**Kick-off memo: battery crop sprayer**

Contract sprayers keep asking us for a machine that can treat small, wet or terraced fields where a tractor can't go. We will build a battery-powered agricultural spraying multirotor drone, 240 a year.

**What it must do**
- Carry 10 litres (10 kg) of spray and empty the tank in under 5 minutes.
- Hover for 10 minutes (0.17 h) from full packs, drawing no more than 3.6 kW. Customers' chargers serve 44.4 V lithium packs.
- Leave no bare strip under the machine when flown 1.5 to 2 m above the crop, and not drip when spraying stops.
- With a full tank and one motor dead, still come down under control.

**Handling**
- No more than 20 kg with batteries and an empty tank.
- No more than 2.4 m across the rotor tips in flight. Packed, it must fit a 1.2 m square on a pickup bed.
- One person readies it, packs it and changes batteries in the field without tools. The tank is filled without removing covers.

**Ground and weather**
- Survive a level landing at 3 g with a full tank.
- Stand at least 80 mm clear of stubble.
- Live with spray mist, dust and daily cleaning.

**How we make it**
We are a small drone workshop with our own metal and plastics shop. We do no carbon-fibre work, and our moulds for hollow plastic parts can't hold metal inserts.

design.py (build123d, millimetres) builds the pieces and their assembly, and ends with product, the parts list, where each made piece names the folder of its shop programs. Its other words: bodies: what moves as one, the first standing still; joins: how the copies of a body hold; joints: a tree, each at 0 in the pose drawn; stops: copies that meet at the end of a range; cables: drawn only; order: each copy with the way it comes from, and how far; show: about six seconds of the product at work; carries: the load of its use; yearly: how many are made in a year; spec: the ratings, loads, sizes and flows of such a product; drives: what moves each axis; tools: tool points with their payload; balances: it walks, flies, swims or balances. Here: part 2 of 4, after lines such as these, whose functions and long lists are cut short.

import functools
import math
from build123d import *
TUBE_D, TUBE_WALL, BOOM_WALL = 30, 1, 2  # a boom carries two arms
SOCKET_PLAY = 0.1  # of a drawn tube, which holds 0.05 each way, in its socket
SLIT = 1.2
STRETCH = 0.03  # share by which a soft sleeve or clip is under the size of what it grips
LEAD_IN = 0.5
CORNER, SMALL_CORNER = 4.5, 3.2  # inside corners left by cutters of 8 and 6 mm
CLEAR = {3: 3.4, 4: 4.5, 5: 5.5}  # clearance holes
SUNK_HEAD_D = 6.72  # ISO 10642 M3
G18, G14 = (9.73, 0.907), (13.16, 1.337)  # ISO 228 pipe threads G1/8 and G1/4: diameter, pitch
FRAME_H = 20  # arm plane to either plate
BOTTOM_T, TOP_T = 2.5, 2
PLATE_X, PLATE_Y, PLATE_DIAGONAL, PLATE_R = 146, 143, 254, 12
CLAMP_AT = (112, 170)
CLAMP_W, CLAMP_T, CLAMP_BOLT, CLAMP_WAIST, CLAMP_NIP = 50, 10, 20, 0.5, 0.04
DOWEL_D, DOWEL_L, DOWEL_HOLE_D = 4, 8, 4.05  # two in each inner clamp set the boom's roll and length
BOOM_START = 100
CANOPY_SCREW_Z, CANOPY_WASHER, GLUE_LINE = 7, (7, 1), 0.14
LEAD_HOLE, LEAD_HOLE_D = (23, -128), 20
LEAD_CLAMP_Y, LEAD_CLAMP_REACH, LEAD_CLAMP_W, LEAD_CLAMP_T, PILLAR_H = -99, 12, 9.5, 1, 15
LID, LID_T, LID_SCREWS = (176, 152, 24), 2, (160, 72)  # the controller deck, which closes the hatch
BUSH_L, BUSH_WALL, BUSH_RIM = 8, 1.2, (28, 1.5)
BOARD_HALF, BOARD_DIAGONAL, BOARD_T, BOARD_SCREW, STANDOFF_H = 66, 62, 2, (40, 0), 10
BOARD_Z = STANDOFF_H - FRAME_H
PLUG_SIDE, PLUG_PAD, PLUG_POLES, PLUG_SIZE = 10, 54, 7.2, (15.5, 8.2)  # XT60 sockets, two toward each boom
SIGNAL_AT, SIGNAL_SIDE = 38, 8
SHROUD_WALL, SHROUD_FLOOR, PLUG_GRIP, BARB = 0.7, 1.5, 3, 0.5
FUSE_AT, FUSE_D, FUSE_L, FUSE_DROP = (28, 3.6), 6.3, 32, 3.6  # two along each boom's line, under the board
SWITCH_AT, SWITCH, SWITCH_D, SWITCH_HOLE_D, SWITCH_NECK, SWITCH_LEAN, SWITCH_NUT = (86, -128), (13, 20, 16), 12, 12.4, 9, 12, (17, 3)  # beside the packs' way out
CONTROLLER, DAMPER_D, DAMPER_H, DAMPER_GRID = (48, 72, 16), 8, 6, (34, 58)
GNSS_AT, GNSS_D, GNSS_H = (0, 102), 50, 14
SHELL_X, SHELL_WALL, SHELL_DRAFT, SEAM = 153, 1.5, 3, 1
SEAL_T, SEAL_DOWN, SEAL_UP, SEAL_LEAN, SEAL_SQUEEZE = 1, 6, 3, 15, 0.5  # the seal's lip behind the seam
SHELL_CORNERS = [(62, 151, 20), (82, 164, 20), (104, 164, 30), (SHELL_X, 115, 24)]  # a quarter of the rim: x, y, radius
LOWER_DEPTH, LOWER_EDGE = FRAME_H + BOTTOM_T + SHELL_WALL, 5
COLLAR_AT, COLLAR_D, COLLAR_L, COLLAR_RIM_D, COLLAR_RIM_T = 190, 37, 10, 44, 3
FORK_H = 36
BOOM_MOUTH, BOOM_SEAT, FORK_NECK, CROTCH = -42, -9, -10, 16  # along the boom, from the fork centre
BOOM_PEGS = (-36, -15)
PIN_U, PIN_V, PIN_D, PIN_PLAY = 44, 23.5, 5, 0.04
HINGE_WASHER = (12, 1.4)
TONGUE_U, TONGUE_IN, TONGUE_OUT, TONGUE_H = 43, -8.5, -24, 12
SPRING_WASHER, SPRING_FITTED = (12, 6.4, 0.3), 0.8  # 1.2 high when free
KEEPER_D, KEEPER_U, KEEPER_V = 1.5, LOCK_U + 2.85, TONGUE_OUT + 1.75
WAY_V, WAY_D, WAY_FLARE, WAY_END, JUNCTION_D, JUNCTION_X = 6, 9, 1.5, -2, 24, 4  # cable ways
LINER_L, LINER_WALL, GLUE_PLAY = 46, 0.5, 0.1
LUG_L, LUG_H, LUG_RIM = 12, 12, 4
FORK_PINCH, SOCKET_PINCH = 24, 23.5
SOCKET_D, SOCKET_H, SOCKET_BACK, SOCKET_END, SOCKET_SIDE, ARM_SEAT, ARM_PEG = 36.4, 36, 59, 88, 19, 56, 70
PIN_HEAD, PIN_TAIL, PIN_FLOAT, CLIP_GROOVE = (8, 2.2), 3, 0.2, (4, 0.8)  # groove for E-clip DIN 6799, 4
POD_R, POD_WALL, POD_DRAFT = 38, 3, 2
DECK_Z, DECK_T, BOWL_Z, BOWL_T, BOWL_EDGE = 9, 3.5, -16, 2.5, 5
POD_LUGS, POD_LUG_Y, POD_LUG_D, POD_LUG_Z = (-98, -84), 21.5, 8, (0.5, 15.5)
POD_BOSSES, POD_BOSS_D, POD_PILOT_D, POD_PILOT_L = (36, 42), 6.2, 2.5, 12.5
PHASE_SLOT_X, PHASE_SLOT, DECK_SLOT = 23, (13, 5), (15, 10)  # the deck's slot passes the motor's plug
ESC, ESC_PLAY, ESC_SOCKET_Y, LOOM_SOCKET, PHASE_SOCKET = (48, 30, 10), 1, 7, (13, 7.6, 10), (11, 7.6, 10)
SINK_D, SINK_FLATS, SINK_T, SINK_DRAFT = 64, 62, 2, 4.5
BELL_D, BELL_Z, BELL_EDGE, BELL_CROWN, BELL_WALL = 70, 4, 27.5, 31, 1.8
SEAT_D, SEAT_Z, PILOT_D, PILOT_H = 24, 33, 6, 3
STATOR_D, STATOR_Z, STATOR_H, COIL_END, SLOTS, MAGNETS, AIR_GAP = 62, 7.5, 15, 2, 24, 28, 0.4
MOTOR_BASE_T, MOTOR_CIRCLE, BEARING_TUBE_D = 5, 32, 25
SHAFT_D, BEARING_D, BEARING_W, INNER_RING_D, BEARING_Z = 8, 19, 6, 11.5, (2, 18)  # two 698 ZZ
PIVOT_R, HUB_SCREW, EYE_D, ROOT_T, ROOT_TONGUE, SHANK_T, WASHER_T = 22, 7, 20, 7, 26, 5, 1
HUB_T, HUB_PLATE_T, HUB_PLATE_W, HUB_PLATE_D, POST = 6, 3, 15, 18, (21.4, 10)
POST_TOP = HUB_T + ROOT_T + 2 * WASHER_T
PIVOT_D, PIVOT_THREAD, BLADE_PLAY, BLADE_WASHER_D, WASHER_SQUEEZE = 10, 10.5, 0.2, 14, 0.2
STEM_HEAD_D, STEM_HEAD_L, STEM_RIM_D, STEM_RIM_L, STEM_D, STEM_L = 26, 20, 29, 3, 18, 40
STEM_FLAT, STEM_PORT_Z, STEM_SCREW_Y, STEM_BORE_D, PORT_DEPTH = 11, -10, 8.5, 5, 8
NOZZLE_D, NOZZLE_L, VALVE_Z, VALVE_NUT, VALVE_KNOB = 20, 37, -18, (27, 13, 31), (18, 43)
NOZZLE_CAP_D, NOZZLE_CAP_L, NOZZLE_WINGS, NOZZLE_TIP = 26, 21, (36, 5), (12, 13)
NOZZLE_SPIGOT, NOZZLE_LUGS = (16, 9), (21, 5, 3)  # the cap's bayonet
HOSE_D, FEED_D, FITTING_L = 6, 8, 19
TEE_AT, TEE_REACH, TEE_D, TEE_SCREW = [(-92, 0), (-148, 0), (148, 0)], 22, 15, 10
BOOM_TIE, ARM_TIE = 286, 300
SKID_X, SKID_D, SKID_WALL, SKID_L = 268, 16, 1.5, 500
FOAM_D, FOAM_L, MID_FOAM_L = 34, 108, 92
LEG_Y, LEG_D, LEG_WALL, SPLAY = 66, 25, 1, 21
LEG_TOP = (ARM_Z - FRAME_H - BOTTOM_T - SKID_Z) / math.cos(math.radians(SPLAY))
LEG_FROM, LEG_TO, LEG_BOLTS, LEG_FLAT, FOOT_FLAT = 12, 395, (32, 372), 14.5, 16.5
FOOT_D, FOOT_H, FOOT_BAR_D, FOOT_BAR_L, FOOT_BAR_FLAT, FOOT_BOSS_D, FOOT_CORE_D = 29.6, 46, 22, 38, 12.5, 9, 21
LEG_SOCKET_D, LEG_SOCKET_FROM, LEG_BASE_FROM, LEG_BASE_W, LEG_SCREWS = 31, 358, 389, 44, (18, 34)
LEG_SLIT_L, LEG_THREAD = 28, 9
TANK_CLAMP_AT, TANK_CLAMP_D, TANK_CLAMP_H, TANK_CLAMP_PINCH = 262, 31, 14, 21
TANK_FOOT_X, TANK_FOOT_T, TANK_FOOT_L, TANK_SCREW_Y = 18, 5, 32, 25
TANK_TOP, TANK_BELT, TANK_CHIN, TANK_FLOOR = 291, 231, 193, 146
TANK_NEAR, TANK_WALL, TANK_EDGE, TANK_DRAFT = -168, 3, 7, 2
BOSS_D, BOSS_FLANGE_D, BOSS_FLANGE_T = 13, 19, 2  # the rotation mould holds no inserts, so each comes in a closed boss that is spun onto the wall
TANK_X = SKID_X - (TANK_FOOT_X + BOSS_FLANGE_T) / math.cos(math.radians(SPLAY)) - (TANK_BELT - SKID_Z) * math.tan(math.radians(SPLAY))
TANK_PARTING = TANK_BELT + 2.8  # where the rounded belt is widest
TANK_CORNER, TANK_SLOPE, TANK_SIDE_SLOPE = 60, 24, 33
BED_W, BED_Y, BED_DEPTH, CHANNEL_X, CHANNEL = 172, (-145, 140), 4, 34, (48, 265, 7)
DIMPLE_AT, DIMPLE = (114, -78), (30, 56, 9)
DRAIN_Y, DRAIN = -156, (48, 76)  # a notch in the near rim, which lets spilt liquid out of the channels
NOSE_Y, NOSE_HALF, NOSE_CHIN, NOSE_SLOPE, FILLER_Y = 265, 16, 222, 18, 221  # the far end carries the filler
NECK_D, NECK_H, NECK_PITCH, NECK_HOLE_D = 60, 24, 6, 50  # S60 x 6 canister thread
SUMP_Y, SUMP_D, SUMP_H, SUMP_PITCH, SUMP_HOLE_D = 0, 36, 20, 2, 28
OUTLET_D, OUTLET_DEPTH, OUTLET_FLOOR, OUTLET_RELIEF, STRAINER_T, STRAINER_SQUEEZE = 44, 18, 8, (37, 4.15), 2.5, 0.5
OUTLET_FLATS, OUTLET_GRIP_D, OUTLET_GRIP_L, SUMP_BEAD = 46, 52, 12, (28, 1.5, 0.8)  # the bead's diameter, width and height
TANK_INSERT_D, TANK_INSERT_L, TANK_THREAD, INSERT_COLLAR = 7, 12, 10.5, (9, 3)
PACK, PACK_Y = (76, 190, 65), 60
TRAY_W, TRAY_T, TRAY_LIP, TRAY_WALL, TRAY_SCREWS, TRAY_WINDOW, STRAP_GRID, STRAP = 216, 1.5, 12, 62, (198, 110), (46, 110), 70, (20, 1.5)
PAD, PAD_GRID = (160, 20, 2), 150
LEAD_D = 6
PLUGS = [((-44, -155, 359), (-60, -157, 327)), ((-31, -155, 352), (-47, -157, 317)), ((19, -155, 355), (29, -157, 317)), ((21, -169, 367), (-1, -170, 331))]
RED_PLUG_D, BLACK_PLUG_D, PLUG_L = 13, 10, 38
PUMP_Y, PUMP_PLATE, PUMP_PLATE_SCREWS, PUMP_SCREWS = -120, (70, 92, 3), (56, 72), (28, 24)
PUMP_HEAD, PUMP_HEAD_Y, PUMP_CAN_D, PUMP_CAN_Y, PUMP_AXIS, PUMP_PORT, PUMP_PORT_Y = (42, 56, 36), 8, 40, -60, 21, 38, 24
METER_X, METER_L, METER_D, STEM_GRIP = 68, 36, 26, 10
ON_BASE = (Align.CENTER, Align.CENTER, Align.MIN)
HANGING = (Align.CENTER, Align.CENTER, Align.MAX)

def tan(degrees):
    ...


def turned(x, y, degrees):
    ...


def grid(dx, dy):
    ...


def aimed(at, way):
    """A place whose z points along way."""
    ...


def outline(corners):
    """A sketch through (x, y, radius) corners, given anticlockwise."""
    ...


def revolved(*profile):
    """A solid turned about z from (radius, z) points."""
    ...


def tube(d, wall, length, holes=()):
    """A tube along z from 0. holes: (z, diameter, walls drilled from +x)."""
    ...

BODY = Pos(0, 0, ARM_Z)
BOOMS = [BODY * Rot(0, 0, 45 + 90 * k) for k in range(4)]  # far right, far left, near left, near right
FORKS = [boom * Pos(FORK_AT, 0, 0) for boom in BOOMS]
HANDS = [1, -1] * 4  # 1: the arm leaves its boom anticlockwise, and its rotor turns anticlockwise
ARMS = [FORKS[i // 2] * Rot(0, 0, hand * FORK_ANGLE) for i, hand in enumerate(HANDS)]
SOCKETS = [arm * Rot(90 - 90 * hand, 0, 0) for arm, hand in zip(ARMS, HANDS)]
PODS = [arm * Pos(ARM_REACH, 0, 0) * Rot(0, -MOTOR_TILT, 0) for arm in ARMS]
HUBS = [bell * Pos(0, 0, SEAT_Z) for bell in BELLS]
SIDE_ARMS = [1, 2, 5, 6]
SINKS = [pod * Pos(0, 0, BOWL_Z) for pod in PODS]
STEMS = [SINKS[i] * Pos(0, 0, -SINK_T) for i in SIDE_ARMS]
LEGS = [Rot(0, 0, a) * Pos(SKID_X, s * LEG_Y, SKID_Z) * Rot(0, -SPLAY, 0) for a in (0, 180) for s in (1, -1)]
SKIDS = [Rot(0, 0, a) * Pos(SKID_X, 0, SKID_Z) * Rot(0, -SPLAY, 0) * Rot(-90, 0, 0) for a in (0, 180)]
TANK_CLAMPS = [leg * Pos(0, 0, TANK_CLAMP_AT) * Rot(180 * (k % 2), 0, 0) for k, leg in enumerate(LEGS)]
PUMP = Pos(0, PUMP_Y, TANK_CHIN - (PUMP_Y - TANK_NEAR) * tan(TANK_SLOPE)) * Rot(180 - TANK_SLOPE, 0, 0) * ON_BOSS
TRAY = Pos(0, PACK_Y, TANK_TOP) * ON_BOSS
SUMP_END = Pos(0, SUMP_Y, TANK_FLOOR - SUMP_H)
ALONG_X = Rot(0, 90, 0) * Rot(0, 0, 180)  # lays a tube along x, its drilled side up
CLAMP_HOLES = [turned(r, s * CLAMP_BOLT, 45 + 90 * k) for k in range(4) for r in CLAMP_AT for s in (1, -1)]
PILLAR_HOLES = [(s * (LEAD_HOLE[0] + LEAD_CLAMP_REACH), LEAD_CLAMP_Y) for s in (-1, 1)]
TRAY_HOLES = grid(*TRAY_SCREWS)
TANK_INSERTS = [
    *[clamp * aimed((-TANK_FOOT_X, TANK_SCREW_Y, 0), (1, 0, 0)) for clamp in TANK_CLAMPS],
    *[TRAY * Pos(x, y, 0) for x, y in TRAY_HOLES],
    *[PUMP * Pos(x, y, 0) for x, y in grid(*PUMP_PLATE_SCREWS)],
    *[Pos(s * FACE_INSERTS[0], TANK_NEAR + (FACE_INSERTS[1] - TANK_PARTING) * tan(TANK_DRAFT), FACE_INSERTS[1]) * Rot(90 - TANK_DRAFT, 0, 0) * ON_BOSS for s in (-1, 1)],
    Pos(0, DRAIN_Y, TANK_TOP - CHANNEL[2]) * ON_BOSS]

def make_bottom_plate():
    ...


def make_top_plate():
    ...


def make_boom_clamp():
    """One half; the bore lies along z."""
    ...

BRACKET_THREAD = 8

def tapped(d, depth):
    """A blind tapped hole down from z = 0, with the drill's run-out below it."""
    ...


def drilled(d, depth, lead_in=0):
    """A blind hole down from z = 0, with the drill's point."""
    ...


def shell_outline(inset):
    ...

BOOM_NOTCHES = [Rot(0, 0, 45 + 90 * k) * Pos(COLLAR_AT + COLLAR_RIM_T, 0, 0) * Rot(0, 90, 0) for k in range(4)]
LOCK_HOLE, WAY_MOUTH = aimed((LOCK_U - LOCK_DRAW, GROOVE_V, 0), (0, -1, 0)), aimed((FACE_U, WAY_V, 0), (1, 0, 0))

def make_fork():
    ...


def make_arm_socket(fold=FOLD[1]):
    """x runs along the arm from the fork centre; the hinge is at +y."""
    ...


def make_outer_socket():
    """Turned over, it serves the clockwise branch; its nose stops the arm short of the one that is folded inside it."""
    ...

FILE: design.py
def make_nozzle_stem():
    """Hangs from z = 0. G1/8 ports: the hose's at -x, the nozzle's below."""
    head, rim, stem, core = STEM_HEAD_D / 2, STEM_RIM_D / 2, STEM_D / 2, (G18[0] - G18[1]) / 2
    neck, port = -STEM_HEAD_L - STEM_RIM_L, aimed((-STEM_FLAT, 0, STEM_PORT_Z), (-1, 0, 0))
    with BuildPart() as part:
        add(revolved((0, 0), (0, -STEM_L), (stem - LEAD_IN, -STEM_L), (stem, LEAD_IN - STEM_L), (stem, neck), (rim, neck), (rim, -STEM_HEAD_L), (head, -STEM_HEAD_L), (head, 0)))
        with Locations((-STEM_FLAT, 0, 0)):
            Box(head, STEM_HEAD_D, STEM_HEAD_L, align=(Align.MAX, Align.CENTER, Align.MAX), mode=Mode.SUBTRACT)
        for place in (port, aimed((0, 0, -STEM_L), (0, 0, -1))):
            add(place * drilled(2 * core, PORT_DEPTH + 2), mode=Mode.SUBTRACT)
            add(place * Solid.make_cylinder(G18[0] / 2, PORT_DEPTH, Plane.XY.offset(-PORT_DEPTH)), mode=Mode.SUBTRACT)
        add(aimed((0, 0, -STEM_L), (0, 0, -1)) * drilled(STEM_BORE_D, STEM_L + STEM_PORT_Z), mode=Mode.SUBTRACT)
        for s in (1, -1):
            add(Pos(0, s * STEM_SCREW_Y, 0) * tapped(3, BRACKET_THREAD + 1), mode=Mode.SUBTRACT)
    return part.part


# ======== landing gear
LEG_HOLES_ALONG = [(z - LEG_FROM, CLEAR[4], 2) for z in LEG_BOLTS]
SKID_HOLES = [(SKID_L / 2 + s * LEG_Y, CLEAR[3], 2) for s in (-1, 1)]
LEG_SOCKET_TOP = Pos(0, 0, LEG_TOP) * Rot(0, SPLAY, 0)  # the face that lies on the bottom plate


def make_leg():
    return tube(LEG_D, LEG_WALL, LEG_TO - LEG_FROM, LEG_HOLES_ALONG)


def make_skid():
    return tube(SKID_D, SKID_WALL, SKID_L, SKID_HOLES)


FOAM_WALL = round(FOAM_D - SKID_D * (1 - STRETCH), 1) / 2


def make_end_sleeve():
    return tube(FOAM_D, FOAM_WALL, FOAM_L)


def make_middle_sleeve():
    return tube(FOAM_D, FOAM_WALL, MID_FOAM_L)


def make_leg_socket():
    """Slit, so that its cross bolt draws it shut on the leg."""
    bore = (LEG_D + SOCKET_PLAY) / 2
    with BuildPart() as socket:
        with BuildSketch(Plane.XY.offset(LEG_BASE_FROM)):
            RectangleRounded(2 * LEG_FLAT, LEG_BASE_W, CORNER)
        extrude(amount=LEG_SOCKET_D)
        split(bisect_by=Plane(LEG_SOCKET_TOP), keep=Keep.BOTTOM)
        with BuildSketch(Plane.XY.offset(LEG_SOCKET_FROM)):
            Circle(LEG_SOCKET_D / 2)
            Rectangle(2 * LEG_FLAT, LEG_BASE_W, mode=Mode.INTERSECT)
        extrude(amount=LEG_BASE_FROM - LEG_SOCKET_FROM)
        add(revolved((0, LEG_SOCKET_FROM), (bore + LEAD_IN, LEG_SOCKET_FROM), (bore, LEG_SOCKET_FROM + LEAD_IN), (bore, LEG_TO), (0, LEG_TO)), mode=Mode.SUBTRACT)
        with Locations(aimed((LEG_FLAT, 0, LEG_BOLTS[1]), (1, 0, 0))):
            Hole(CLEAR[4] / 2, 2 * LEG_FLAT)
        with Locations((0, 0, LEG_SOCKET_FROM)):
            Box(SLIT, LEG_BASE_W, LEG_SLIT_L, align=ON_BASE, mode=Mode.SUBTRACT)
        for x, y in grid(*LEG_SCREWS):
            add(LEG_SOCKET_TOP * Pos(x, y, 0) * tapped(3, LEG_THREAD), mode=Mode.SUBTRACT)
    return socket.part


def foot_cores():
    """What the tee's two slides form: the leg's bore, and the skid's."""
    bore = (LEG_D + SOCKET_PLAY) / 2
    leg = revolved((0, SKID_D / 4), (FOOT_CORE_D / 2 - 2, SKID_D / 4), (FOOT_CORE_D / 2, LEG_FROM), (bore, LEG_FROM), (bore, FOOT_H - LEAD_IN), (bore + LEAD_IN, FOOT_H), (0, FOOT_H))
    return leg, Solid.make_cylinder((SKID_D + SOCKET_PLAY) / 2, FOOT_BAR_L, Plane.XZ.offset(-FOOT_BAR_L / 2))


def make_skid_tee():
    with BuildPart() as tee:
        add(revolved((0, 0), (FOOT_BAR_D / 2 - 1, 0), (FOOT_D / 2, LEG_FROM), (FOOT_D / 2, FOOT_H), (0, FOOT_H)))
        Cylinder(FOOT_BAR_D / 2, FOOT_BAR_L, rotation=(90, 0, 0))
        for z, flat in ((0, FOOT_BAR_FLAT), (LEG_BOLTS[0], FOOT_FLAT)):
            with Locations(*[aimed((0, 0, z), (s, 0, 0)) for s in (1, -1)]):
                Cone(FOOT_BOSS_D / 2 + flat * tan(POD_DRAFT), FOOT_BOSS_D / 2, flat, align=ON_BASE)
        add(foot_cores(), mode=Mode.SUBTRACT)
        for z, d in ((0, CLEAR[3]), (LEG_BOLTS[0], CLEAR[4])):
            with Locations(aimed((0, 0, z), (1, 0, 0))):
                Cylinder(d / 2, 2 * FOOT_D, mode=Mode.SUBTRACT)
    return tee.part


def make_tank_clamp():
    """A slit ring on the leg, with a foot that is screwed to the tank's side."""
    r, lug = TANK_CLAMP_D / 2, TANK_CLAMP_PINCH + LUG_RIM
    with BuildPart() as clamp:
        with BuildSketch() as plan:
            Circle(r)
            with Locations((lug / 2, 0)):
                Rectangle(lug, LUG_H)
            with Locations((-TANK_FOOT_X, -LUG_H / 2)):
                Rectangle(TANK_FOOT_T, TANK_FOOT_L + LUG_H / 2, align=(Align.MIN, Align.MIN))
            fillet([v for v in plan.vertices() if abs(math.hypot(v.X, v.Y) - r) < 0.01 and abs(v.Y) > 1], SMALL_CORNER)
            Circle((LEG_D + SOCKET_PLAY) / 2, mode=Mode.SUBTRACT)
            with Locations((lug, 0)):
                Rectangle(2 * lug, SLIT, mode=Mode.SUBTRACT)
        extrude(amount=TANK_CLAMP_H / 2, both=True)
        with Locations(aimed((TANK_CLAMP_PINCH, 0, 0), (0, 1, 0))):
            Cylinder(CLEAR[3] / 2, LUG_H, align=ON_BASE, mode=Mode.SUBTRACT)
            Cylinder(3 / 2, LUG_H, align=HANGING, mode=Mode.SUBTRACT)
        with Locations(aimed((TANK_FOOT_T - TANK_FOOT_X, TANK_SCREW_Y, 0), (1, 0, 0))):
            Hole(CLEAR[5] / 2, TANK_FOOT_T)
    return clamp.part


# ======== tank
def tank_facets():
    """(point, heading, rise) of each flat of the tank's right half: its outward normal's bearing from +x, and its angle above level."""
    facets = [((0, 0, TANK_TOP), 0, 90), ((0, 0, TANK_FLOOR), 0, -90), ((TANK_X, 0, TANK_BELT), 0, SPLAY), ((TANK_X, 0, TANK_BELT), 0, TANK_SIDE_SLOPE - 90)]
    for y, way, corner, chin, slope in ((TANK_NEAR, -1, TANK_X - TANK_CORNER, TANK_CHIN, TANK_SLOPE), (NOSE_Y, 1, NOSE_HALF, NOSE_CHIN, NOSE_SLOPE)):
        facets += [((x, y, TANK_PARTING), heading * way, draft) for x, heading in ((0, 90), (corner, 45)) for draft in (TANK_DRAFT, -TANK_DRAFT)]
        facets.append(((0, y, chin), 90 * way, slope - 90))
    return facets


def hollow_in_top(size, depth, inset):
    """A recess with sloping sides, down from the tank's top; inset gives the bulge that it makes inside."""
    with BuildPart() as recess:
        with BuildSketch(Plane.XY.offset(1)):
            RectangleRounded(size[0] + 2.5 * inset, size[1] + 2.5 * inset, 2 * TANK_EDGE + inset)
        extrude(amount=-1 - depth - inset, taper=35)
    return recess.part


@functools.cache
def tank_body(inset):
    with BuildPart() as core:
        Box(4 * TANK_X, 4 * TANK_X, 2 * TANK_TOP, align=ON_BASE)
        for point, heading, rise in tank_facets():
            normal = Vector(*turned(math.cos(math.radians(rise)), 0, heading), math.sin(math.radians(rise)))
            for s in (1, -1) if abs(normal.X) > 0.01 else (1,):
                way = Vector(s * normal.X, normal.Y, normal.Z)
                split(bisect_by=Plane(Vector(s * point[0], *point[1:]) - way * TANK_EDGE, z_dir=way), keep=Keep.BOTTOM)
        offset(amount=TANK_EDGE - inset)
    with BuildPart() as body:
        add(core.part)
        add(Pos(0, sum(BED_Y) / 2, TANK_TOP) * hollow_in_top((BED_W, BED_Y[1] - BED_Y[0]), BED_DEPTH, inset), mode=Mode.SUBTRACT)
        add(Pos(0, DRAIN_Y, TANK_TOP) * hollow_in_top(DRAIN, CHANNEL[2], inset), mode=Mode.SUBTRACT)
        for s in (1, -1):
            add(Pos(s * CHANNEL_X, sum(BED_Y) / 2, TANK_TOP) * hollow_in_top(CHANNEL[:2], CHANNEL[2], inset), mode=Mode.SUBTRACT)
            add(Pos(s * DIMPLE_AT[0], DIMPLE_AT[1], TANK_TOP) * hollow_in_top(DIMPLE[:2], DIMPLE[2], inset), mode=Mode.SUBTRACT)
    return body.part


NECK_FOOT, SUMP_FOOT = Pos(0, FILLER_Y, TANK_TOP), aimed((0, SUMP_Y, TANK_FLOOR), (0, 0, -1))
TANK_HOLES = [(NECK_FOOT, NECK_HOLE_D), (SUMP_FOOT, SUMP_HOLE_D), *[(place * Pos(0, 0, -BOSS_FLANGE_T), BOSS_D) for place in TANK_INSERTS]]


def make_tank():
    with BuildPart() as tank:
        add(tank_body(0))
        add(tank_body(TANK_WALL), mode=Mode.SUBTRACT)
        for place, d in TANK_HOLES:
            with Locations(place):
                Cylinder(d / 2, 4 * TANK_WALL, mode=Mode.SUBTRACT)
    return tank.part


def make_outlet_cap():
    """M36 x 2 on the sump, G1/4 for the elbow, a hexagon for the hand or a spanner; the strainer lies on z = 0."""
    out, grip, (relief, wide), shoulder = OUTLET_D / 2, OUTLET_GRIP_D / 2, OUTLET_RELIEF, OUTLET_GRIP_L - OUTLET_FLOOR
    with BuildPart() as cap:
        add(revolved((G14[0] / 2, 0), (G14[0] / 2, -OUTLET_FLOOR), (grip - 1, -OUTLET_FLOOR), (grip, 1 - OUTLET_FLOOR), (grip, shoulder), (out, shoulder), (out, OUTLET_DEPTH - LEAD_IN),
                     (out - LEAD_IN, OUTLET_DEPTH), (SUMP_D / 2, OUTLET_DEPTH), (SUMP_D / 2, wide), (relief / 2, wide), (relief / 2, 0)))
        with BuildSketch():
            RegularPolygon(OUTLET_FLATS / 2, 6, major_radius=False)
        extrude(amount=OUTLET_DEPTH, both=True, mode=Mode.INTERSECT)
    return cap.part


STRAP_X = PACK[0] + 1 + STRAP[1] / 2


def tray_openings():
    with BuildSketch() as openings:
        with Locations(*TRAY_HOLES):
            Circle(CLEAR[5] / 2)
        with Locations(*grid(2 * STRAP_X, STRAP_GRID)):
            SlotCenterToCenter(STRAP[0], 5, rotation=90)
        with GridLocations(PACK[0], 0, 2, 1):
            RectangleRounded(*TRAY_WINDOW, PLATE_R)
    return openings.sketch


def make_battery_tray():
    """The packs lie between a lip at its near end and a wall that keeps the filler's splashes off them; the bends' inner radius is one thickness."""
    inner, outer = PACK[1] / 2 + TRAY_T, PACK[1] / 2 + 2 * TRAY_T
    with BuildPart() as tray:
        with BuildSketch(Plane.YZ):
            add(outline([(-outer, 0, 2 * TRAY_T), (outer, 0, 2 * TRAY_T), (outer, TRAY_WALL, 0), (inner, TRAY_WALL, 0), (inner, TRAY_T, TRAY_T), (-inner, TRAY_T, TRAY_T),
                         (-inner, TRAY_LIP, 0), (-outer, TRAY_LIP, 0)]))
        extrude(amount=TRAY_W / 2, both=True)
        fillet(tray.edges().filter_by(Axis.Y).filter_by_position(Axis.Z, TRAY_LIP - 1, TRAY_WALL + 1), CORNER)
        extrude(tray_openings(), TRAY_T, mode=Mode.SUBTRACT)
    return tray.part


def make_pump_plate():
    """z = 0 lies on the tank; the pump's screws are countersunk from that side."""
    with BuildPart() as plate:
        with BuildSketch():
            RectangleRounded(*PUMP_PLATE[:2], CORNER)
            with Locations(*grid(*PUMP_PLATE_SCREWS)):
                Circle(CLEAR[5] / 2, mode=Mode.SUBTRACT)
        extrude(amount=PUMP_PLATE[2])
        with Locations(*[aimed((x, PUMP_HEAD_Y + y, 0), (0, 0, -1)) for x, y in grid(*PUMP_SCREWS)]):
            CounterSinkHole(CLEAR[3] / 2, SUNK_HEAD_D / 2, PUMP_PLATE[2], 90)  # ISO 10642 M3
    return plate.part


# ======== bought parts
CAP_HEAD = {3: (5.5, 3, 2.5), 4: (7, 4, 3), 5: (8.5, 5, 4)}  # ISO 4762: head, its height, key
BUTTON_HEAD = {3: (5.7, 1.65, 2), 5: (9.5, 2.75, 3)}  # ISO 7380
LOCK_NUT = {3: (5.5, 2.4, 4), 4: (7, 3.2, 5)}  # ISO 10511: across flats, hexagon, overall


def keyed(shape, top, key):
    """A screw with its hexagon socket."""
    with BuildPart() as screw:
        add(shape)
        with BuildSketch(Plane.XY.offset(top)):
            RegularPolygon(key / 2, 6, major_radius=False)
        extrude(amount=-key / 2, mode=Mode.SUBTRACT)
    return screw.part


def make_cap_screw(d, length):
    head, high, key = CAP_HEAD[d]
    return keyed(revolved((0, -length), (d / 2, -length), (d / 2, 0), (head / 2, 0), (head / 2, 0.9 * high), (0.45 * head, high), (0, high)), high, key)


def make_button_screw(d, length):
    head, high, key = BUTTON_HEAD[d]
    return keyed(revolved((0, -length), (d / 2, -length), (d / 2, 0), (head / 2, 0), (head / 2, 0.15 * high), (0.43 * head, 0.5 * high), (0.23 * head, high), (0, high)), high, key)


def make_sunk_screw(length):
    return keyed(revolved((0, -length), (1.5, -length), (1.5, 1.5 - SUNK_HEAD_D / 2), (SUNK_HEAD_D / 2, 0), (0, 0)), 0, 2)


def make_tapping_screw(length):
    return revolved((0, -length), (0.3, -length), (1.45, 2.3 - length), (1.45, 0), (2.75, 0), (2.75, 1.4), (1.8, 2.4), (0, 2.4))


def make_dowel():
    r, end = DOWEL_D / 2, DOWEL_D / 10
    return revolved((0, 0), (r - end, 0), (r, end), (r, DOWEL_L - end), (r - end, DOWEL_L), (0, DOWEL_L))


def make_keeper_pin():
    return tube(KEEPER_D + 0.06, 0.3, TONGUE_H)  # its slot is not drawn


def hexagon(flats, length, bore):
    with BuildPart() as part:
        with BuildSketch():
            RegularPolygon(flats / 2, 6, major_radius=False)
            Circle(bore / 2, mode=Mode.SUBTRACT)
        extrude(amount=length)
    return part.part


def make_lock_nut(d):
    flats, high, overall = LOCK_NUT[d]
    with BuildPart() as nut:
        add(hexagon(flats, high, d))
        add(revolved((d / 2, high), (0.47 * flats, high), (0.4 * flats, overall), (d / 2, overall)))
    return nut.part


def washer(d, bore, thick):
    return tube(d, (d - bore) / 2, thick)


def make_blade_washer():
    """PTFE, under the blade's root."""
    return washer(BLADE_WASHER_D, PIVOT_D + BLADE_PLAY, WASHER_T)


def make_friction_washer():
    """Rubber with a PTFE face toward the blade, drawn at its free thickness; it keeps a folded blade where it is put, and lets the spin pull it into line."""
    return washer(BLADE_WASHER_D, PIVOT_D + BLADE_PLAY, WASHER_T + WASHER_SQUEEZE)


def make_hinge_washer():
    """Rubber, drawn at its free thickness; the two of a hinge hold a folded arm with about 3 N m."""
    return washer(HINGE_WASHER[0], PIN_D + 0.3, HINGE_WASHER[1])


def make_lock_spring():
    """Hangs from z = 0, drawn as the lock screw's head presses it."""
    d, bore, thick = SPRING_WASHER
    sag = SPRING_FITTED - thick
    radius = (d ** 2 / 4 + sag ** 2) / (2 * sag)
    with BuildPart() as spring:
        with BuildSketch(Plane.XZ):
            with Locations((0, -thick - radius)):
                Circle(radius + thick)
                Circle(radius, mode=Mode.SUBTRACT)
        extrude(amount=d, both=True)
        add(Pos(0, 0, -2 * SPRING_FITTED) * washer(d, bore, 3 * SPRING_FITTED), mode=Mode.INTERSECT)
    return spring.part


def make_canopy_washer():
    return washer(CANOPY_WASHER[0], 3.2, CANOPY_WASHER[1])


def make_cable_liner():
    """Hangs from z = 0, where it is flared: the loom bends over this mouth when the arm folds."""
    out = (WAY_D - GLUE_PLAY) / 2
    wall = [(out, -LINER_L), (out, -WAY_FLARE), (out + WAY_FLARE, 0)]
    return revolved(*wall, *[(r - LINER_WALL, z) for r, z in reversed(wall)])


def make_bush(hole, length, rim):
    """Keeps the looms off a metal edge; its rim lies under z = 0, and both mouths are rounded."""
    out = (hole - GLUE_PLAY) / 2
    bore = out - BUSH_WALL
    with BuildPart() as bush:
        add(revolved((bore, -rim[1]), (rim[0] / 2, -rim[1]), (rim[0] / 2, 0), (out, 0), (out, length), (bore, length)))
        fillet(bush.edges().filter_by(GeomType.CIRCLE).group_by(SortBy.RADIUS)[0], 1)
    return bush.part


def make_seam_seal(heading):
    """The length between two boom collars. Its foot lies on the lower shell's rim, drawn at its free thickness; its lip laps both shells from inside, and leads the canopy on."""
    with BuildPart() as seal:
        for inset, mode in ((SHELL_WALL, Mode.ADD), (SHELL_WALL + SEAL_T, Mode.SUBTRACT)):
            extrude(shell_outline(inset), -SEAL_DOWN, taper=SHELL_DRAFT, mode=mode)
            extrude(shell_outline(inset), SEAL_UP, taper=SEAL_LEAN, mode=mode)
        with BuildSketch(Plane.XY.offset(-SEAM / 2)):
            add(shell_outline(0))
            add(shell_outline(SHELL_WALL + SEAL_T / 2), mode=Mode.SUBTRACT)
        extrude(amount=SEAM + SEAL_SQUEEZE)
        with Locations(*BOOM_NOTCHES):
            Cylinder(COLLAR_D / 2, 2 * COLLAR_L, align=HANGING, mode=Mode.SUBTRACT)
        with Locations(Rot(0, 0, heading - 45)):
            Box(2 * SHELL_X, 2 * SHELL_X, 4 * SEAL_DOWN, align=(Align.MIN, Align.MIN, Align.CENTER), mode=Mode.INTERSECT)
    return seal.part


LEAD_CLAMP_BORE = LEAD_D * (1 - STRETCH)
LEAD_CLAMP_RISE = LEAD_CLAMP_T + LEAD_CLAMP_BORE / 2


def make_lead_clamp():
    """A P-clip drawn tight round two leads, which run along y; its screw is the z axis."""
    with BuildPart() as clamp:
        with BuildSketch(Plane.XZ):
            with Locations((-LEAD_CLAMP_REACH, LEAD_CLAMP_RISE)):
                SlotCenterToCenter(LEAD_D, 2 * LEAD_CLAMP_RISE)
            with Locations((LEAD_CLAMP_W / 2, 0)):
                Rectangle(LEAD_CLAMP_REACH + LEAD_CLAMP_W / 2, 2 * LEAD_CLAMP_T, align=(Align.MAX, Align.MIN))
            with Locations((-LEAD_CLAMP_REACH, LEAD_CLAMP_RISE)):
                SlotCenterToCenter(LEAD_D, LEAD_CLAMP_BORE, mode=Mode.SUBTRACT)
        extrude(amount=LEAD_CLAMP_W / 2, both=True)
        Cylinder(CLEAR[3] / 2, 2 * LEAD_CLAMP_T, align=ON_BASE, mode=Mode.SUBTRACT)
    return clamp.part


def make_e_clip():
    with BuildPart() as clip:
        with BuildSketch():
            Circle(4.5)
            Circle(CLIP_GROOVE[0] / 2, mode=Mode.SUBTRACT)
            Polygon((0, -1.67), (5, -2), (5, 2), (0, 1.67), align=None, mode=Mode.SUBTRACT)
        extrude(amount=0.7)
    return clip.part


def make_standoff():
    return hexagon(5.5, STANDOFF_H, 3)


def make_pillar():
    return hexagon(5.5, PILLAR_H, 3)


def make_spacer():
    return hexagon(5.5, 2 * FRAME_H, 3)


def make_tank_insert(bore=5):
    """Hangs from z = 0; a collar at its closed end anchors it in its boss."""
    (collar, thick), r = INSERT_COLLAR, TANK_INSERT_D / 2
    with BuildPart() as insert:
        add(revolved((0, 0), (0, -TANK_INSERT_L), (collar / 2, -TANK_INSERT_L), (collar / 2, thick - TANK_INSERT_L), (r, thick - TANK_INSERT_L), (r, 0)))
        if bore:
            Cylinder(bore / 2, TANK_THREAD, align=HANGING, mode=Mode.SUBTRACT)
    return insert.part


def make_insert_boss():
    """A closed cup round an insert. Its flange fuses with the tank's wall all round the hole, and so seals it and carries the load."""
    pilot, flange, end = BOSS_D / 2 - 0.1, BOSS_FLANGE_D / 2, -TANK_INSERT_L - BOSS_FLANGE_T
    with BuildPart() as boss:
        add(revolved((0, 0), (0, end), (pilot - 1, end), (pilot, end + 1), (pilot, -BOSS_FLANGE_T), (flange, -BOSS_FLANGE_T), (flange - 1, 0)))
        add(make_tank_insert(bore=0), mode=Mode.SUBTRACT)
    return boss.part


def make_grommet(leads):
    """Its membrane is pierced for each (x, diameter), and stretches tight round the lead."""
    hole = LEAD_HOLE_D / 2
    with BuildPart() as grommet:
        add(revolved((0, 0.5), (hole - 2, 0.5), (hole - 2, -2), (hole + 2, -2), (hole + 2, 0), (hole, 0), (hole, BOTTOM_T), (hole + 2, BOTTOM_T), (hole + 2, BOTTOM_T + 2),
                     (hole - 2, BOTTOM_T + 2), (hole - 2, BOTTOM_T - 0.5), (0, BOTTOM_T - 0.5)))
        for x, d in leads:
            with Locations((x, 0)):
                Cylinder(d / 2, 2 * BOTTOM_T, mode=Mode.SUBTRACT)
    return grommet.part


def make_skid_plug():
    bore = SKID_D / 2 - SKID_WALL + 0.04  # its three soft ribs, 0.5 over the bore, are drawn plain
    return revolved((0, 0), (bore - 1.2, 0), (bore - 1.2, -11), (bore, -11), (bore, 0), (SKID_D / 2, 0), (SKID_D / 2, 2), (SKID_D / 2 - 2, 3), (0, 3))


HOSE_DROP = (TUBE_D + HOSE_D) / 2 + 0.3  # tube axis to the hose tied under it


def make_cable_tie():
    """Drawn round a tube along x and the hose under it."""
    def loop(grow):
        with BuildSketch() as sketch:
            Circle(TUBE_D / 2 + grow)
            with Locations((0, -HOSE_DROP)):
                Circle(HOSE_D / 2 + 0.2 + grow)
            lean = math.degrees(math.asin((TUBE_D / 2 - HOSE_D / 2 - 0.2) / HOSE_DROP))
            (a, b), (c, d) = turned(TUBE_D / 2 + grow, 0, -lean), turned(HOSE_D / 2 + 0.2 + grow, 0, -lean)
            Polygon((a, b), (-a, b), (-c, d - HOSE_DROP), (c, d - HOSE_DROP), align=None)
        return sketch.sketch
    with BuildPart() as tie:
        with BuildSketch(Plane.YZ):
            add(loop(1))
            add(loop(0), mode=Mode.SUBTRACT)
        extrude(amount=1.25, both=True)
        with Locations((0, 0, -HOSE_DROP - HOSE_D / 2 - 0.6)):
            Box(4.6, 4.6, 3.6, align=HANGING)
    return tie.part


def make_motor_base():
    seat, top = BEARING_D / 2, BEARING_Z[1] + BEARING_W
    with BuildPart() as base:
        add(revolved((seat, 0), (STATOR_D / 2, 0), (STATOR_D / 2, MOTOR_BASE_T), (BEARING_TUBE_D / 2, MOTOR_BASE_T), (BEARING_TUBE_D / 2, top), (seat, top),
                     (seat, BEARING_Z[1]), (seat - 1.5, BEARING_Z[1]), (seat - 1.5, BEARING_Z[0] + BEARING_W), (seat, BEARING_Z[0] + BEARING_W)))
        with BuildSketch():
            with PolarLocations(MOTOR_CIRCLE / 2, 4, 45):
                Circle(3 / 2)
            with PolarLocations(PHASE_SLOT_X, 4):
                SlotOverall(*PHASE_SLOT, rotation=90)
        extrude(amount=MOTOR_BASE_T, mode=Mode.SUBTRACT)
    return base.part


def make_motor_stator():
    with BuildPart() as stator:
        with BuildSketch(Plane.XY.offset(STATOR_Z)):
            Circle(STATOR_D / 2)
            Circle(BEARING_TUBE_D / 2, mode=Mode.SUBTRACT)
        extrude(amount=STATOR_H)
        with BuildSketch(Plane.XY.offset(STATOR_Z - COIL_END)):
            Circle(STATOR_D / 2 - 2)
            Circle(PHASE_SLOT_X - 3, mode=Mode.SUBTRACT)
        extrude(amount=STATOR_H + 2 * COIL_END)
        with PolarLocations(STATOR_D / 2, SLOTS, 180 / SLOTS):
            Box(2 * (STATOR_D / 2 - PHASE_SLOT_X), 1.2, 2 * BELL_EDGE, mode=Mode.SUBTRACT)
    return stator.part


def make_motor_bell():
    """With its shaft and its ring of magnets."""
    out, ring, top = BELL_D / 2, BELL_D / 2 - BELL_WALL, BEARING_Z[1] + BEARING_W
    shaft, collar, seat = SHAFT_D / 2, INNER_RING_D / 2, SEAT_D / 2
    with BuildPart() as bell:
        add(revolved((0, 0.5), (collar, 0.5), (collar, BEARING_Z[0]), (shaft, BEARING_Z[0]), (shaft, top), (collar, top), (collar, top + 1), (seat, top + 1), (seat + 2, BELL_CROWN - 2),
                     (ring, BELL_EDGE - 2), (ring, BELL_Z), (out, BELL_Z), (out, BELL_EDGE - 1.5), (out - 1.5, BELL_EDGE), (seat, BELL_CROWN), (seat, SEAT_Z),
                     (PILOT_D / 2 - 0.02, SEAT_Z), (PILOT_D / 2 - 0.02, SEAT_Z + PILOT_H), (0, SEAT_Z + PILOT_H)))
        with BuildSketch(Plane.XY.offset(STATOR_Z)):
            with PolarLocations(STATOR_D / 2 + AIR_GAP, MAGNETS):
                Rectangle(ring - STATOR_D / 2 + AIR_GAP, 5.6, align=(Align.MIN, Align.CENTER))
        extrude(amount=STATOR_H)
        with Locations(*[(s * HUB_SCREW, 0, SEAT_Z) for s in (1, -1)]):
            Cylinder(3 / 2, BRACKET_THREAD, align=HANGING, mode=Mode.SUBTRACT)
    return bell.part


def make_bearing_outer():
    """With its balls and shields."""
    return tube(BEARING_D, (BEARING_D - INNER_RING_D) / 2 - 0.03, BEARING_W)


def make_bearing_inner():
    return tube(INNER_RING_D, (INNER_RING_D - SHAFT_D) / 2, BEARING_W)


def module(size, radius=3):
    """An electronic unit in its case, standing on z = 0."""
    with BuildPart() as case:
        with BuildSketch():
            RectangleRounded(*size[:2], radius)
        extrude(amount=size[2])
        chamfer(case.faces().sort_by(Axis.Z)[-1].edges(), 1)
    return case.part


def make_latched_socket(size):
    """A shroud on z = 0, with a keyway in its -y wall and a barb on its +y wall."""
    wide, deep, high = size
    with BuildPart() as socket:
        Box(*size, align=ON_BASE)
        with BuildSketch(Plane.XY.offset(SHROUD_FLOOR)):
            Rectangle(wide - 2 * SHROUD_WALL, deep - 2 * SHROUD_WALL)
            with Locations((wide / 4, -deep / 2)):
                Rectangle(1.2, 2 * SHROUD_WALL)
        extrude(amount=high, mode=Mode.SUBTRACT)
        with BuildSketch(Plane.YZ):
            Polygon((deep / 2, high - 2), (deep / 2 + BARB, high - 2), (deep / 2, high - 0.5), align=None)
        extrude(amount=1.5, both=True)
    return socket.part


def make_latched_plug(size):
    """As it sits in its socket: a rib in the keyway, and a latch under the barb."""
    wide, deep, high = size
    face, top, hook, play = deep / 2, high + PLUG_GRIP, high - 2.05, 0.1
    arm = face + BARB + play
    with BuildPart() as plug:
        with BuildSketch(Plane.XY.offset(SHROUD_FLOOR)):
            Rectangle(wide - 2 * SHROUD_WALL - play, deep - 2 * SHROUD_WALL - play)
            with Locations((wide / 4, SHROUD_WALL - face)):
                Rectangle(1.2 - play, SHROUD_WALL)
        extrude(amount=top - SHROUD_FLOOR)
        with BuildSketch(Plane.YZ):
            Polygon((0, top), (0, top - 0.8), (arm, top - 0.8), (arm, hook), (face + play, hook), (arm, hook - 1.5), (arm + 0.6, hook - 1.5), (arm + 0.6, top), align=None)
        extrude(amount=1.5, both=True)
    return plug.part


ESC_SOCKETS = [Location(Plane((ESC[0] / 2 - 1, s * ESC_SOCKET_Y, ESC[2] + LOOM_SOCKET[1] / 2), x_dir=(0, -1, 0), z_dir=(-1, 0, 0))) for s in (-1, 1)]  # the loom's, the motor's


def make_speed_controller():
    with BuildPart() as esc:
        add(module(ESC))
        for place, size in zip(ESC_SOCKETS, (LOOM_SOCKET, PHASE_SOCKET)):
            add(place * make_latched_socket(size))
    return esc.part


def make_flight_controller():
    with BuildPart() as controller:
        add(module(CONTROLLER))
        with Locations(*[(0, s * CONTROLLER[1] / 2, CONTROLLER[2] / 2) for s in (1, -1)]):
            Box(CONTROLLER[0] - 10, 2, 8, mode=Mode.SUBTRACT)  # rows of sockets
    return controller.part


def make_damper():
    return revolved((0, 0), (DAMPER_D / 2, 0), (DAMPER_D / 2 - 1, DAMPER_H / 2), (DAMPER_D / 2, DAMPER_H), (0, DAMPER_H))


def make_branch_fuse():
    """Lies along x under the board, whose underside is z = 0; its two leads are soldered there."""
    with BuildPart() as fuse:
        with Locations((0, 0, -FUSE_DROP)):
            Cylinder(FUSE_D / 2, FUSE_L, rotation=(0, 90, 0))
        with Locations(*[(s * (FUSE_L / 2 - 3), 0, 0) for s in (1, -1)]):
            Box(1.2, 1.2, FUSE_DROP, align=HANGING)
    return fuse.part


def make_safety_switch():
    """Stands on z = 0; its threaded neck and its lever point down."""
    with BuildPart() as switch:
        add(module(SWITCH))
        Cylinder(SWITCH_D / 2, SWITCH_NECK, align=HANGING)
        add(Pos(0, 0, -SWITCH_NECK) * Rot(SWITCH_LEAN, 0, 0) * revolved((0, 2), (0, -14), (2.5, -14), (1.5, 2)))
    return switch.part

def make_satellite_receiver():
    with BuildPart() as puck:
        Cylinder(GNSS_D / 2, GNSS_H, align=ON_BASE)
        fillet(puck.faces().sort_by(Axis.Z)[-1].edges(), GNSS_H / 2)
    return puck.part


PLUG_MOUTH, PLUG_NOSE, PLUG_BACK = 7.6, 15.4, 24  # XT60, from the socket's solder pins


def xt60_section(shrink):
    """Two corners are cut off, so that it fits one way only."""
    w, h = PLUG_SIZE[0] / 2 - shrink, PLUG_SIZE[1] / 2 - shrink
    with BuildSketch(Plane.YZ) as section:
        with Locations((0, PLUG_SIZE[1] / 2)):
            Polygon((-w, -h), (w - 2, -h), (w, 2 - h), (w, h - 2), (w - 2, h), (-w, h), align=None)
    return section.sketch


def make_motor_socket():
    with BuildPart() as socket:
        extrude(Pos(-2, 0, 0) * xt60_section(0), PLUG_MOUTH + 2, dir=(1, 0, 0))
        extrude(xt60_section(0.9), PLUG_NOSE, dir=(1, 0, 0))
    return socket.part


def make_motor_plug():
    with BuildPart() as plug:
        extrude(Pos(PLUG_MOUTH, 0, 0) * xt60_section(0), PLUG_BACK - PLUG_MOUTH, dir=(1, 0, 0))
        extrude(xt60_section(0.91), PLUG_NOSE, dir=(1, 0, 0), mode=Mode.SUBTRACT)
    return plug.part


def make_battery_plug(d):
    """A single-pole plug, along z from the aircraft's lead."""
    return revolved((0, 0), (LEAD_D / 2 + 0.5, 0), (d / 2 - 0.5, PLUG_L / 4), (d / 2 - 0.5, PLUG_L / 2), (d / 2, PLUG_L / 2), (d / 2, PLUG_L), (0, PLUG_L))


def make_battery_pack():
    with BuildPart() as pack:
        Box(*PACK, align=ON_BASE)
        fillet(pack.edges().filter_by(Axis.Y), CORNER)
    return pack.part


def make_battery_pad():
    with BuildPart() as pad:
        Box(*PAD, align=ON_BASE)
    return pad.part


def make_battery_strap():
    """Round both packs and through the tray, whose underside is z = 0."""
    wide, high = 2 * STRAP_X - STRAP[1], TRAY_T + PAD[2] + PACK[2]
    with BuildPart() as strap:
        with BuildSketch(Plane.XZ):
            with Locations((0, high / 2)):
                RectangleRounded(wide + 2 * STRAP[1], high + 2 * STRAP[1], 2 + STRAP[1])
                RectangleRounded(wide, high, 2, mode=Mode.SUBTRACT)
        extrude(amount=STRAP[0] / 2, both=True)
    return strap.part


def make_weld_neck(d, high, hole):
    """A threaded neck whose flange is spun onto the tank's wall at z = 0."""
    pilot, bore = hole / 2 - 0.1, hole / 2 - 2.5
    return revolved((bore, -TANK_WALL), (pilot, -TANK_WALL), (pilot, 0), (d / 2 + 3, 0), (d / 2 + 3, 3), (d / 2, 3), (d / 2, high), (bore, high))


def make_outlet_neck():
    """Its end carries the narrow bead that seals on the strainer's rim."""
    d, wide, high = SUMP_BEAD
    with BuildPart() as neck:
        add(make_weld_neck(SUMP_D, SUMP_H - high, SUMP_HOLE_D))
        add(Pos(0, 0, SUMP_H - high) * tube(d + wide, wide, high))
    return neck.part


def make_filler_cap():
    """Vented; the neck's end is on z = 0."""
    with BuildPart() as cap:
        add(revolved((0.75, 0), (NECK_D / 2, 0), (NECK_D / 2, 4 - NECK_H), (NECK_D / 2 + 4, 4 - NECK_H), (NECK_D / 2 + 4, 2), (NECK_D / 2 + 2, 3), (6, 3), (5, 7), (0.75, 7)))
        with PolarLocations(NECK_D / 2 + 5, 16):
            Cylinder(2.5, 2 * NECK_H, mode=Mode.SUBTRACT)
    return cap.part


def make_strainer():
    """Drawn at its free thickness; the neck's bead squeezes its rim by a fifth."""
    with BuildPart() as strainer:
        Cylinder(SUMP_D / 2, STRAINER_T, align=ON_BASE)
        with HexLocations(2, 3, 3):
            Cylinder(1.6, STRAINER_T, align=ON_BASE, mode=Mode.SUBTRACT)
    return strainer.part


def make_nozzle_fitting():
    """Straight push-in fitting, G1/8 for 6 mm hose; its thread points to -z."""
    with BuildPart() as fitting:
        add(hexagon(13, 5, 4))
        add(revolved((2, -6), (G18[0] / 2, -6), (G18[0] / 2, 0), (6, 0), (6, FITTING_L - 2.5), (HOSE_D / 2 + 0.1, FITTING_L - 2.5), (HOSE_D / 2 + 0.1, 5), (2, 5)))
    return fitting.part


def make_fitting_collar():
    return tube(HOSE_D + 4, 1.9, 2.5)


ELBOW_DROP, ELBOW_REACH, ELBOW_D = 15, 25, 16


def make_outlet_elbow():
    with BuildPart() as elbow:
        add(hexagon(17, 5.5, 6))
        Cylinder(G14[0] / 2, 7, align=HANGING)
        add(revolved((0, 5.5), (ELBOW_D / 2, 5.5), (ELBOW_D / 2, ELBOW_DROP + ELBOW_D / 2 - 3), (ELBOW_D / 2 - 3, ELBOW_DROP + ELBOW_D / 2), (0, ELBOW_DROP + ELBOW_D / 2)))
        with Locations(aimed((0, 0, ELBOW_DROP), (1, 0, 0))):
            Cylinder(ELBOW_D / 2 - 1, ELBOW_REACH, align=ON_BASE)
            Cylinder(FEED_D / 2 + 0.1, ELBOW_REACH, align=ON_BASE, mode=Mode.SUBTRACT)
        Cylinder(3.5, 2 * ELBOW_DROP, mode=Mode.SUBTRACT)
    return elbow.part


def make_hose_tee(branch):
    """The run lies along x and the branch toward -y, with a screw eye between them."""
    with BuildPart() as tee:
        with Locations((TEE_SCREW, -TEE_SCREW, 0)):
            Cylinder(5.5, HOSE_D)
            Cylinder(3, TEE_D)
        for grow, mode in ((3, Mode.ADD), (0.1, Mode.SUBTRACT)):
            Cylinder(HOSE_D / 2 + grow, 2 * TEE_REACH, rotation=(0, 90, 0), mode=mode)
            Cylinder(branch / 2 + grow - 0.05, TEE_REACH, rotation=(90, 0, 0), align=ON_BASE, mode=mode)
        with Locations((TEE_SCREW, -TEE_SCREW, 0)):
            Cylinder(CLEAR[3] / 2, TEE_D, mode=Mode.SUBTRACT)
    return tee.part


def bayonet():
    """The nozzle's spigot with its two lugs, hanging from z = 0."""
    with BuildPart() as spigot:
        Cylinder(NOZZLE_SPIGOT[0] / 2, NOZZLE_SPIGOT[1], align=HANGING)
        with Locations((0, 0, -NOZZLE_SPIGOT[1] / 2)):
            Box(*NOZZLE_LUGS)
    return spigot.part


def make_nozzle_body():
    """Hangs from z = 0; the anti-drip valve stands out toward -x."""
    with BuildPart() as body:
        add(revolved((0, 7), (0, -NOZZLE_L), (NOZZLE_D / 2 + 1, -NOZZLE_L), (NOZZLE_D / 2 + 1, 8 - NOZZLE_L), (NOZZLE_D / 2, 10 - NOZZLE_L), (NOZZLE_D / 2 - 1, 0), (G18[0] / 2, 0), (G18[0] / 2, 7)))
        add(Pos(0, 0, -NOZZLE_L) * bayonet())
        nut, start, end = VALVE_NUT
        with Locations(aimed((0, 0, VALVE_Z), (-1, 0, 0))):
            Cylinder(VALVE_KNOB[0] / 2 - 1, start, align=ON_BASE)
            with Locations((0, 0, start)):
                Cylinder(nut / 2 - 1.5, end - start, align=ON_BASE)
                with PolarLocations(nut / 2 - 1, 6):
                    Box(3, 3, end - start, align=ON_BASE)
            with Locations((0, 0, end)):
                Cone(VALVE_KNOB[0] / 2 + 1, VALVE_KNOB[0] / 2 - 1.5, VALVE_KNOB[1] - end, align=ON_BASE)
        Cylinder(STEM_BORE_D / 2, 3 * NOZZLE_L, mode=Mode.SUBTRACT)
    return body.part


def make_nozzle_cap():
    """The quarter-turn cap with its flat-fan tip, hanging from z = 0."""
    r, (tip, long) = NOZZLE_CAP_D / 2, NOZZLE_TIP
    with BuildPart() as cap:
        add(revolved((0, 0), (0, -NOZZLE_CAP_L - long), (tip / 4, -NOZZLE_CAP_L - long), (tip / 2, -NOZZLE_CAP_L - long / 2), (tip / 2 + 1, -NOZZLE_CAP_L), (r - 2, -NOZZLE_CAP_L), (r, -NOZZLE_CAP_L / 2), (r, 0)))
        with BuildSketch(Plane.XZ):
            Polygon((-NOZZLE_WINGS[0] / 2, 0), (-r + 1, -NOZZLE_CAP_L), (r - 1, -NOZZLE_CAP_L), (NOZZLE_WINGS[0] / 2, 0), align=None)
        extrude(amount=NOZZLE_WINGS[1] / 2, both=True)
        add(bayonet(), mode=Mode.SUBTRACT)
        Cylinder(STEM_BORE_D / 2, NOZZLE_CAP_L, align=HANGING, mode=Mode.SUBTRACT)
        Cylinder(0.6, NOZZLE_CAP_L + long, align=HANGING, mode=Mode.SUBTRACT)
    return cap.part


PUMP_SHAFT = Pos(0, PUMP_CAN_Y, PUMP_AXIS) * Rot(-90, 0, 0)  # z runs along the shaft from the motor's end
PUMP_CAN_L = PUMP_HEAD_Y - PUMP_HEAD[1] / 2 - PUMP_CAN_Y


def pump_moving_part(play):
    """Rotor, shaft and eccentric along z."""
    with BuildPart() as rotor:
        add(revolved((0, 2 - play), (2.5 + play, 2 - play), (2.5 + play, 8 - play), (11 + play, 8 - play), (11 + play, PUMP_CAN_L - 8 + play), (2.5 + play, PUMP_CAN_L - 8 + play), (2.5 + play, PUMP_CAN_L + 14), (0, PUMP_CAN_L + 14)))
        with Locations((0 if play else 1.5, 0, PUMP_CAN_L + 12)):
            Cylinder(10 if play else 8, 7 + 2 * play)
    return rotor.part


def make_pump():
    """Stands on z = 0: motor can toward -y, diaphragm head toward +y, a push-fit port on each side."""
    wide, long, high = PUMP_HEAD
    with BuildPart() as pump:
        with Locations((0, PUMP_HEAD_Y, 0)):
            add(module(PUMP_HEAD, CORNER))
            with Locations((0, 0, high)):
                add(module((wide - 10, long - 14, 7)))  # valve cover
            with Locations(*[(x, y, high) for x, y in grid(wide - 8, long - 8)]):
                Cylinder(2.5, 2, align=ON_BASE)
            with Locations(*grid(*PUMP_SCREWS)):
                Cylinder(3 / 2, BRACKET_THREAD, align=ON_BASE, mode=Mode.SUBTRACT)
        add(PUMP_SHAFT * revolved((0, 0), (PUMP_CAN_D / 2 - 2, 0), (PUMP_CAN_D / 2, 2), (PUMP_CAN_D / 2, PUMP_CAN_L - 2), (PUMP_CAN_D / 2 - 7, PUMP_CAN_L), (0, PUMP_CAN_L)))
        with Locations(aimed((0, PUMP_PORT_Y, PUMP_AXIS), (1, 0, 0))):
            Cylinder(FEED_D / 2 + 2.5, 2 * PUMP_PORT)
            with Locations((0, 0, PUMP_PORT), (0, 0, -PUMP_PORT)):
                Cylinder(FEED_D / 2, 2 * STEM_GRIP, mode=Mode.SUBTRACT)
            Cylinder(3, 2 * PUMP_PORT, mode=Mode.SUBTRACT)
        add(PUMP_SHAFT * pump_moving_part(0.05), mode=Mode.SUBTRACT)
    return pump.part


def make_pump_rotor():
    return pump_moving_part(0)


def make_flow_meter():
    """The flow runs along x, past a paddle wheel on the -y side."""
    with BuildPart() as meter:
        Cylinder(FEED_D / 2 + 2.5, METER_L, rotation=(0, 90, 0))
        with Locations((0, -4, 0)):
            Cylinder(METER_D / 2, 2 * FEED_D)
        Cylinder(3, METER_L, rotation=(0, 90, 0), mode=Mode.SUBTRACT)
        with Locations((METER_L / 2, 0, 0), (-METER_L / 2, 0, 0)):
            Cylinder(FEED_D / 2, 2 * STEM_GRIP, rotation=(0, 90, 0), mode=Mode.SUBTRACT)
    return meter.part


def make_stem_coupler():
    """Carries the flow meter on the pump's inlet."""
    return tube(FEED_D + 0.04, 1.2, METER_X - METER_L / 2 - PUMP_PORT + 2 * STEM_GRIP)


# ======== places of the smaller parts
UP, OVER = Rot(0, 0, 0), Rot(180, 0, 0)
UNDER_PLATE, ON_PLATE = BODY * Pos(0, 0, -FRAME_H - BOTTOM_T), BODY * Pos(0, 0, -FRAME_H)
ON_TOP, UNDER_SHELL = BODY * Pos(0, 0, FRAME_H + TOP_T), BODY * Pos(0, 0, -LOWER_DEPTH)
ON_LID = ON_TOP * Pos(0, 0, LID_T)
LEAD_CLAMPS = [ON_PLATE * Pos(x, y, PILLAR_H) * Rot(0, 0, a) for (x, y), a in zip(PILLAR_HOLES, (180, 0))]
BOOM_ENDS = [boom * Pos(BOOM_START, 0, 0) * ALONG_X for boom in BOOMS]
BOOM_CLAMPS = [boom * Pos(r, 0, 0) * Rot(a, 0, 0) * Location(Plane.YZ) for a in (180, 0) for boom in BOOMS for r in CLAMP_AT]  # lower halves first
DOWELS = [boom * Pos(CLAMP_AT[0], 0, 0) * way * Pos(0, 0, FRAME_H - CLAMP_WAIST - DOWEL_L) for way in (OVER, UP) for boom in BOOMS]  # lower ones first
LINERS = [socket * WAY_MOUTH for socket in SOCKETS]
SIGNAL_PLUG = BODY * Pos(0, 0, BOARD_Z + BOARD_T) * Rot(0, 0, -90)
THROTTLE_PLUGS = [BOOMS[i // 2] * Pos(SIGNAL_AT, hand * SIGNAL_SIDE, BOARD_Z + BOARD_T) for i, hand in enumerate(HANDS)]
LOOM_PLUGS, PHASE_PLUGS = ([sink * place for sink in SINKS] for place in ESC_SOCKETS)
BATTERY_LEADS = [(s * (LEAD_D + 1) / 2, LEAD_D) for s in (-1, 1)]  # x in their grommet, diameter
FORK_PEGS = [fork * Pos(x, 0, FORK_H / 2) for fork in FORKS for x in BOOM_PEGS]
SOCKET_PEGS = [socket * Pos(ARM_PEG, 0, 0) * way * Pos(0, 0, SOCKET_H / 2) for socket in SOCKETS for way in (UP, OVER)]
FORK_PINCHES = [fork * Pos(BOOM_MOUTH + LUG_L / 2, -FORK_PINCH, LUG_H / 2) for fork in FORKS]
SOCKET_PINCHES = [socket * Pos(SOCKET_END - LUG_L / 2, SOCKET_PINCH, -LUG_H / 2) * OVER for socket in SOCKETS]
CLAMP_PINCHES = [clamp * aimed((TANK_CLAMP_PINCH, LUG_H / 2, 0), (0, 1, 0)) for clamp in TANK_CLAMPS]
MOTOR_SCREWS = [pod * Pos(*turned(MOTOR_CIRCLE / 2, 0, 45 + 90 * k), DECK_Z - DECK_T) * OVER for pod in PODS for k in range(4)]
POD_BOLTS = [pod * Pos(x, s * POD_LUG_Y, POD_LUG_Z[1]) for pod in PODS for x in POD_LUGS for s in (1, -1)]
COVER_SCREWS = [sink * Pos(x, y, -SINK_T) * OVER for sink in SINKS for x, y in grid(*POD_BOSSES)]
HUB_SCREWS = [hub * Pos(s * HUB_SCREW, 0, POST_TOP + HUB_PLATE_T) for hub in HUBS for s in (1, -1)]
STEM_SCREWS = [stem * Pos(0, s * STEM_SCREW_Y, SINK_T) for stem in STEMS for s in (1, -1)]
STEM_PORTS = [stem * aimed((-STEM_FLAT, 0, STEM_PORT_Z), (-1, 0, 0)) for stem in STEMS]
FOOT_BOLT_HEADS, LEG_BOLT_HEADS = ([leg * aimed((flat, 0, z), (1, 0, 0)) for leg in LEGS] for flat, z in zip((FOOT_FLAT, LEG_FLAT), LEG_BOLTS))
SKID_BOLT_HEADS = [leg * aimed((FOOT_BAR_FLAT, 0, 0), (1, 0, 0)) for leg in LEGS]
SKID_ENDS = [skid * way * Pos(0, 0, SKID_L / 2) for skid in SKIDS for way in (UP, OVER)]
TANK_SCREWS = [place * Pos(0, 0, TANK_FOOT_T) for place in TANK_INSERTS[:4]]
PUMP_FOOT = PUMP * Pos(0, 0, PUMP_PLATE[2])
PUMP_SCREW_HEADS = [PUMP * Pos(x, PUMP_HEAD_Y + y, 0) * OVER for x, y in grid(*PUMP_SCREWS)]
OUTLET = SUMP_END * Pos(0, 0, STRAINER_SQUEEZE - STRAINER_T)
ELBOW = OUTLET * Pos(0, 0, -OUTLET_FLOOR) * OVER
FILLER = NECK_FOOT * Pos(0, 0, NECK_H)
METER = PUMP_FOOT * Pos(METER_X, PUMP_PORT_Y, PUMP_AXIS)
PACKS = [TRAY * Pos(s * (PACK[0] / 2 + 0.5), 0, TRAY_T + PAD[2]) for s in (-1, 1)]
BATTERY_PLUGS = [aimed(top, Vector(end) - Vector(top)) for top, end in PLUGS]  # red, black, red, black
TIES = [boom * Pos(BOOM_TIE, 0, 0) for boom in BOOMS] + [ARMS[i] * Pos(ARM_TIE, 0, 0) for i in SIDE_ARMS]
CATCH = BODY * Location(Plane((0, -SHELL_CORNERS[0][1] - GLUE_LINE, 0), x_dir=(0, -1, 0), z_dir=(-1, 0, 0)))


def each(places, piece):
    return [place * piece for place in places]


def spread(frame, points, way=UP):
    return [frame * Pos(x, y, 0) * way for x, y in points]


def behind(heads, grip):
    """The places of the nuts on these bolts."""
    return [head * Pos(0, 0, -grip) * OVER for head in heads]


if __name__ == "__main__":
    fork, socket, outer_socket, nut_m3 = make_fork(), make_arm_socket(), make_outer_socket(), make_lock_nut(3)
    m3x5, m3x8, m3x10, m3x12 = (make_cap_screw(3, length) for length in (5, 8, 10, 12))
    assembly = Compound(children=[
        UNDER_PLATE * make_bottom_plate(),  # Bottom plate-1
        ON_TOP * Pos(0, 0, -TOP_T) * make_top_plate(),  # Top plate-1
        *each(BOOM_CLAMPS, make_boom_clamp()),  # Boom clamp
        *each(DOWELS, make_dowel()),  # Boom dowel
        *each(spread(UNDER_PLATE, CLAMP_HOLES, OVER), make_cap_screw(3, 50)),  # Clamp bolt
        *each(spread(ON_TOP, CLAMP_HOLES), nut_m3),  # Clamp nut
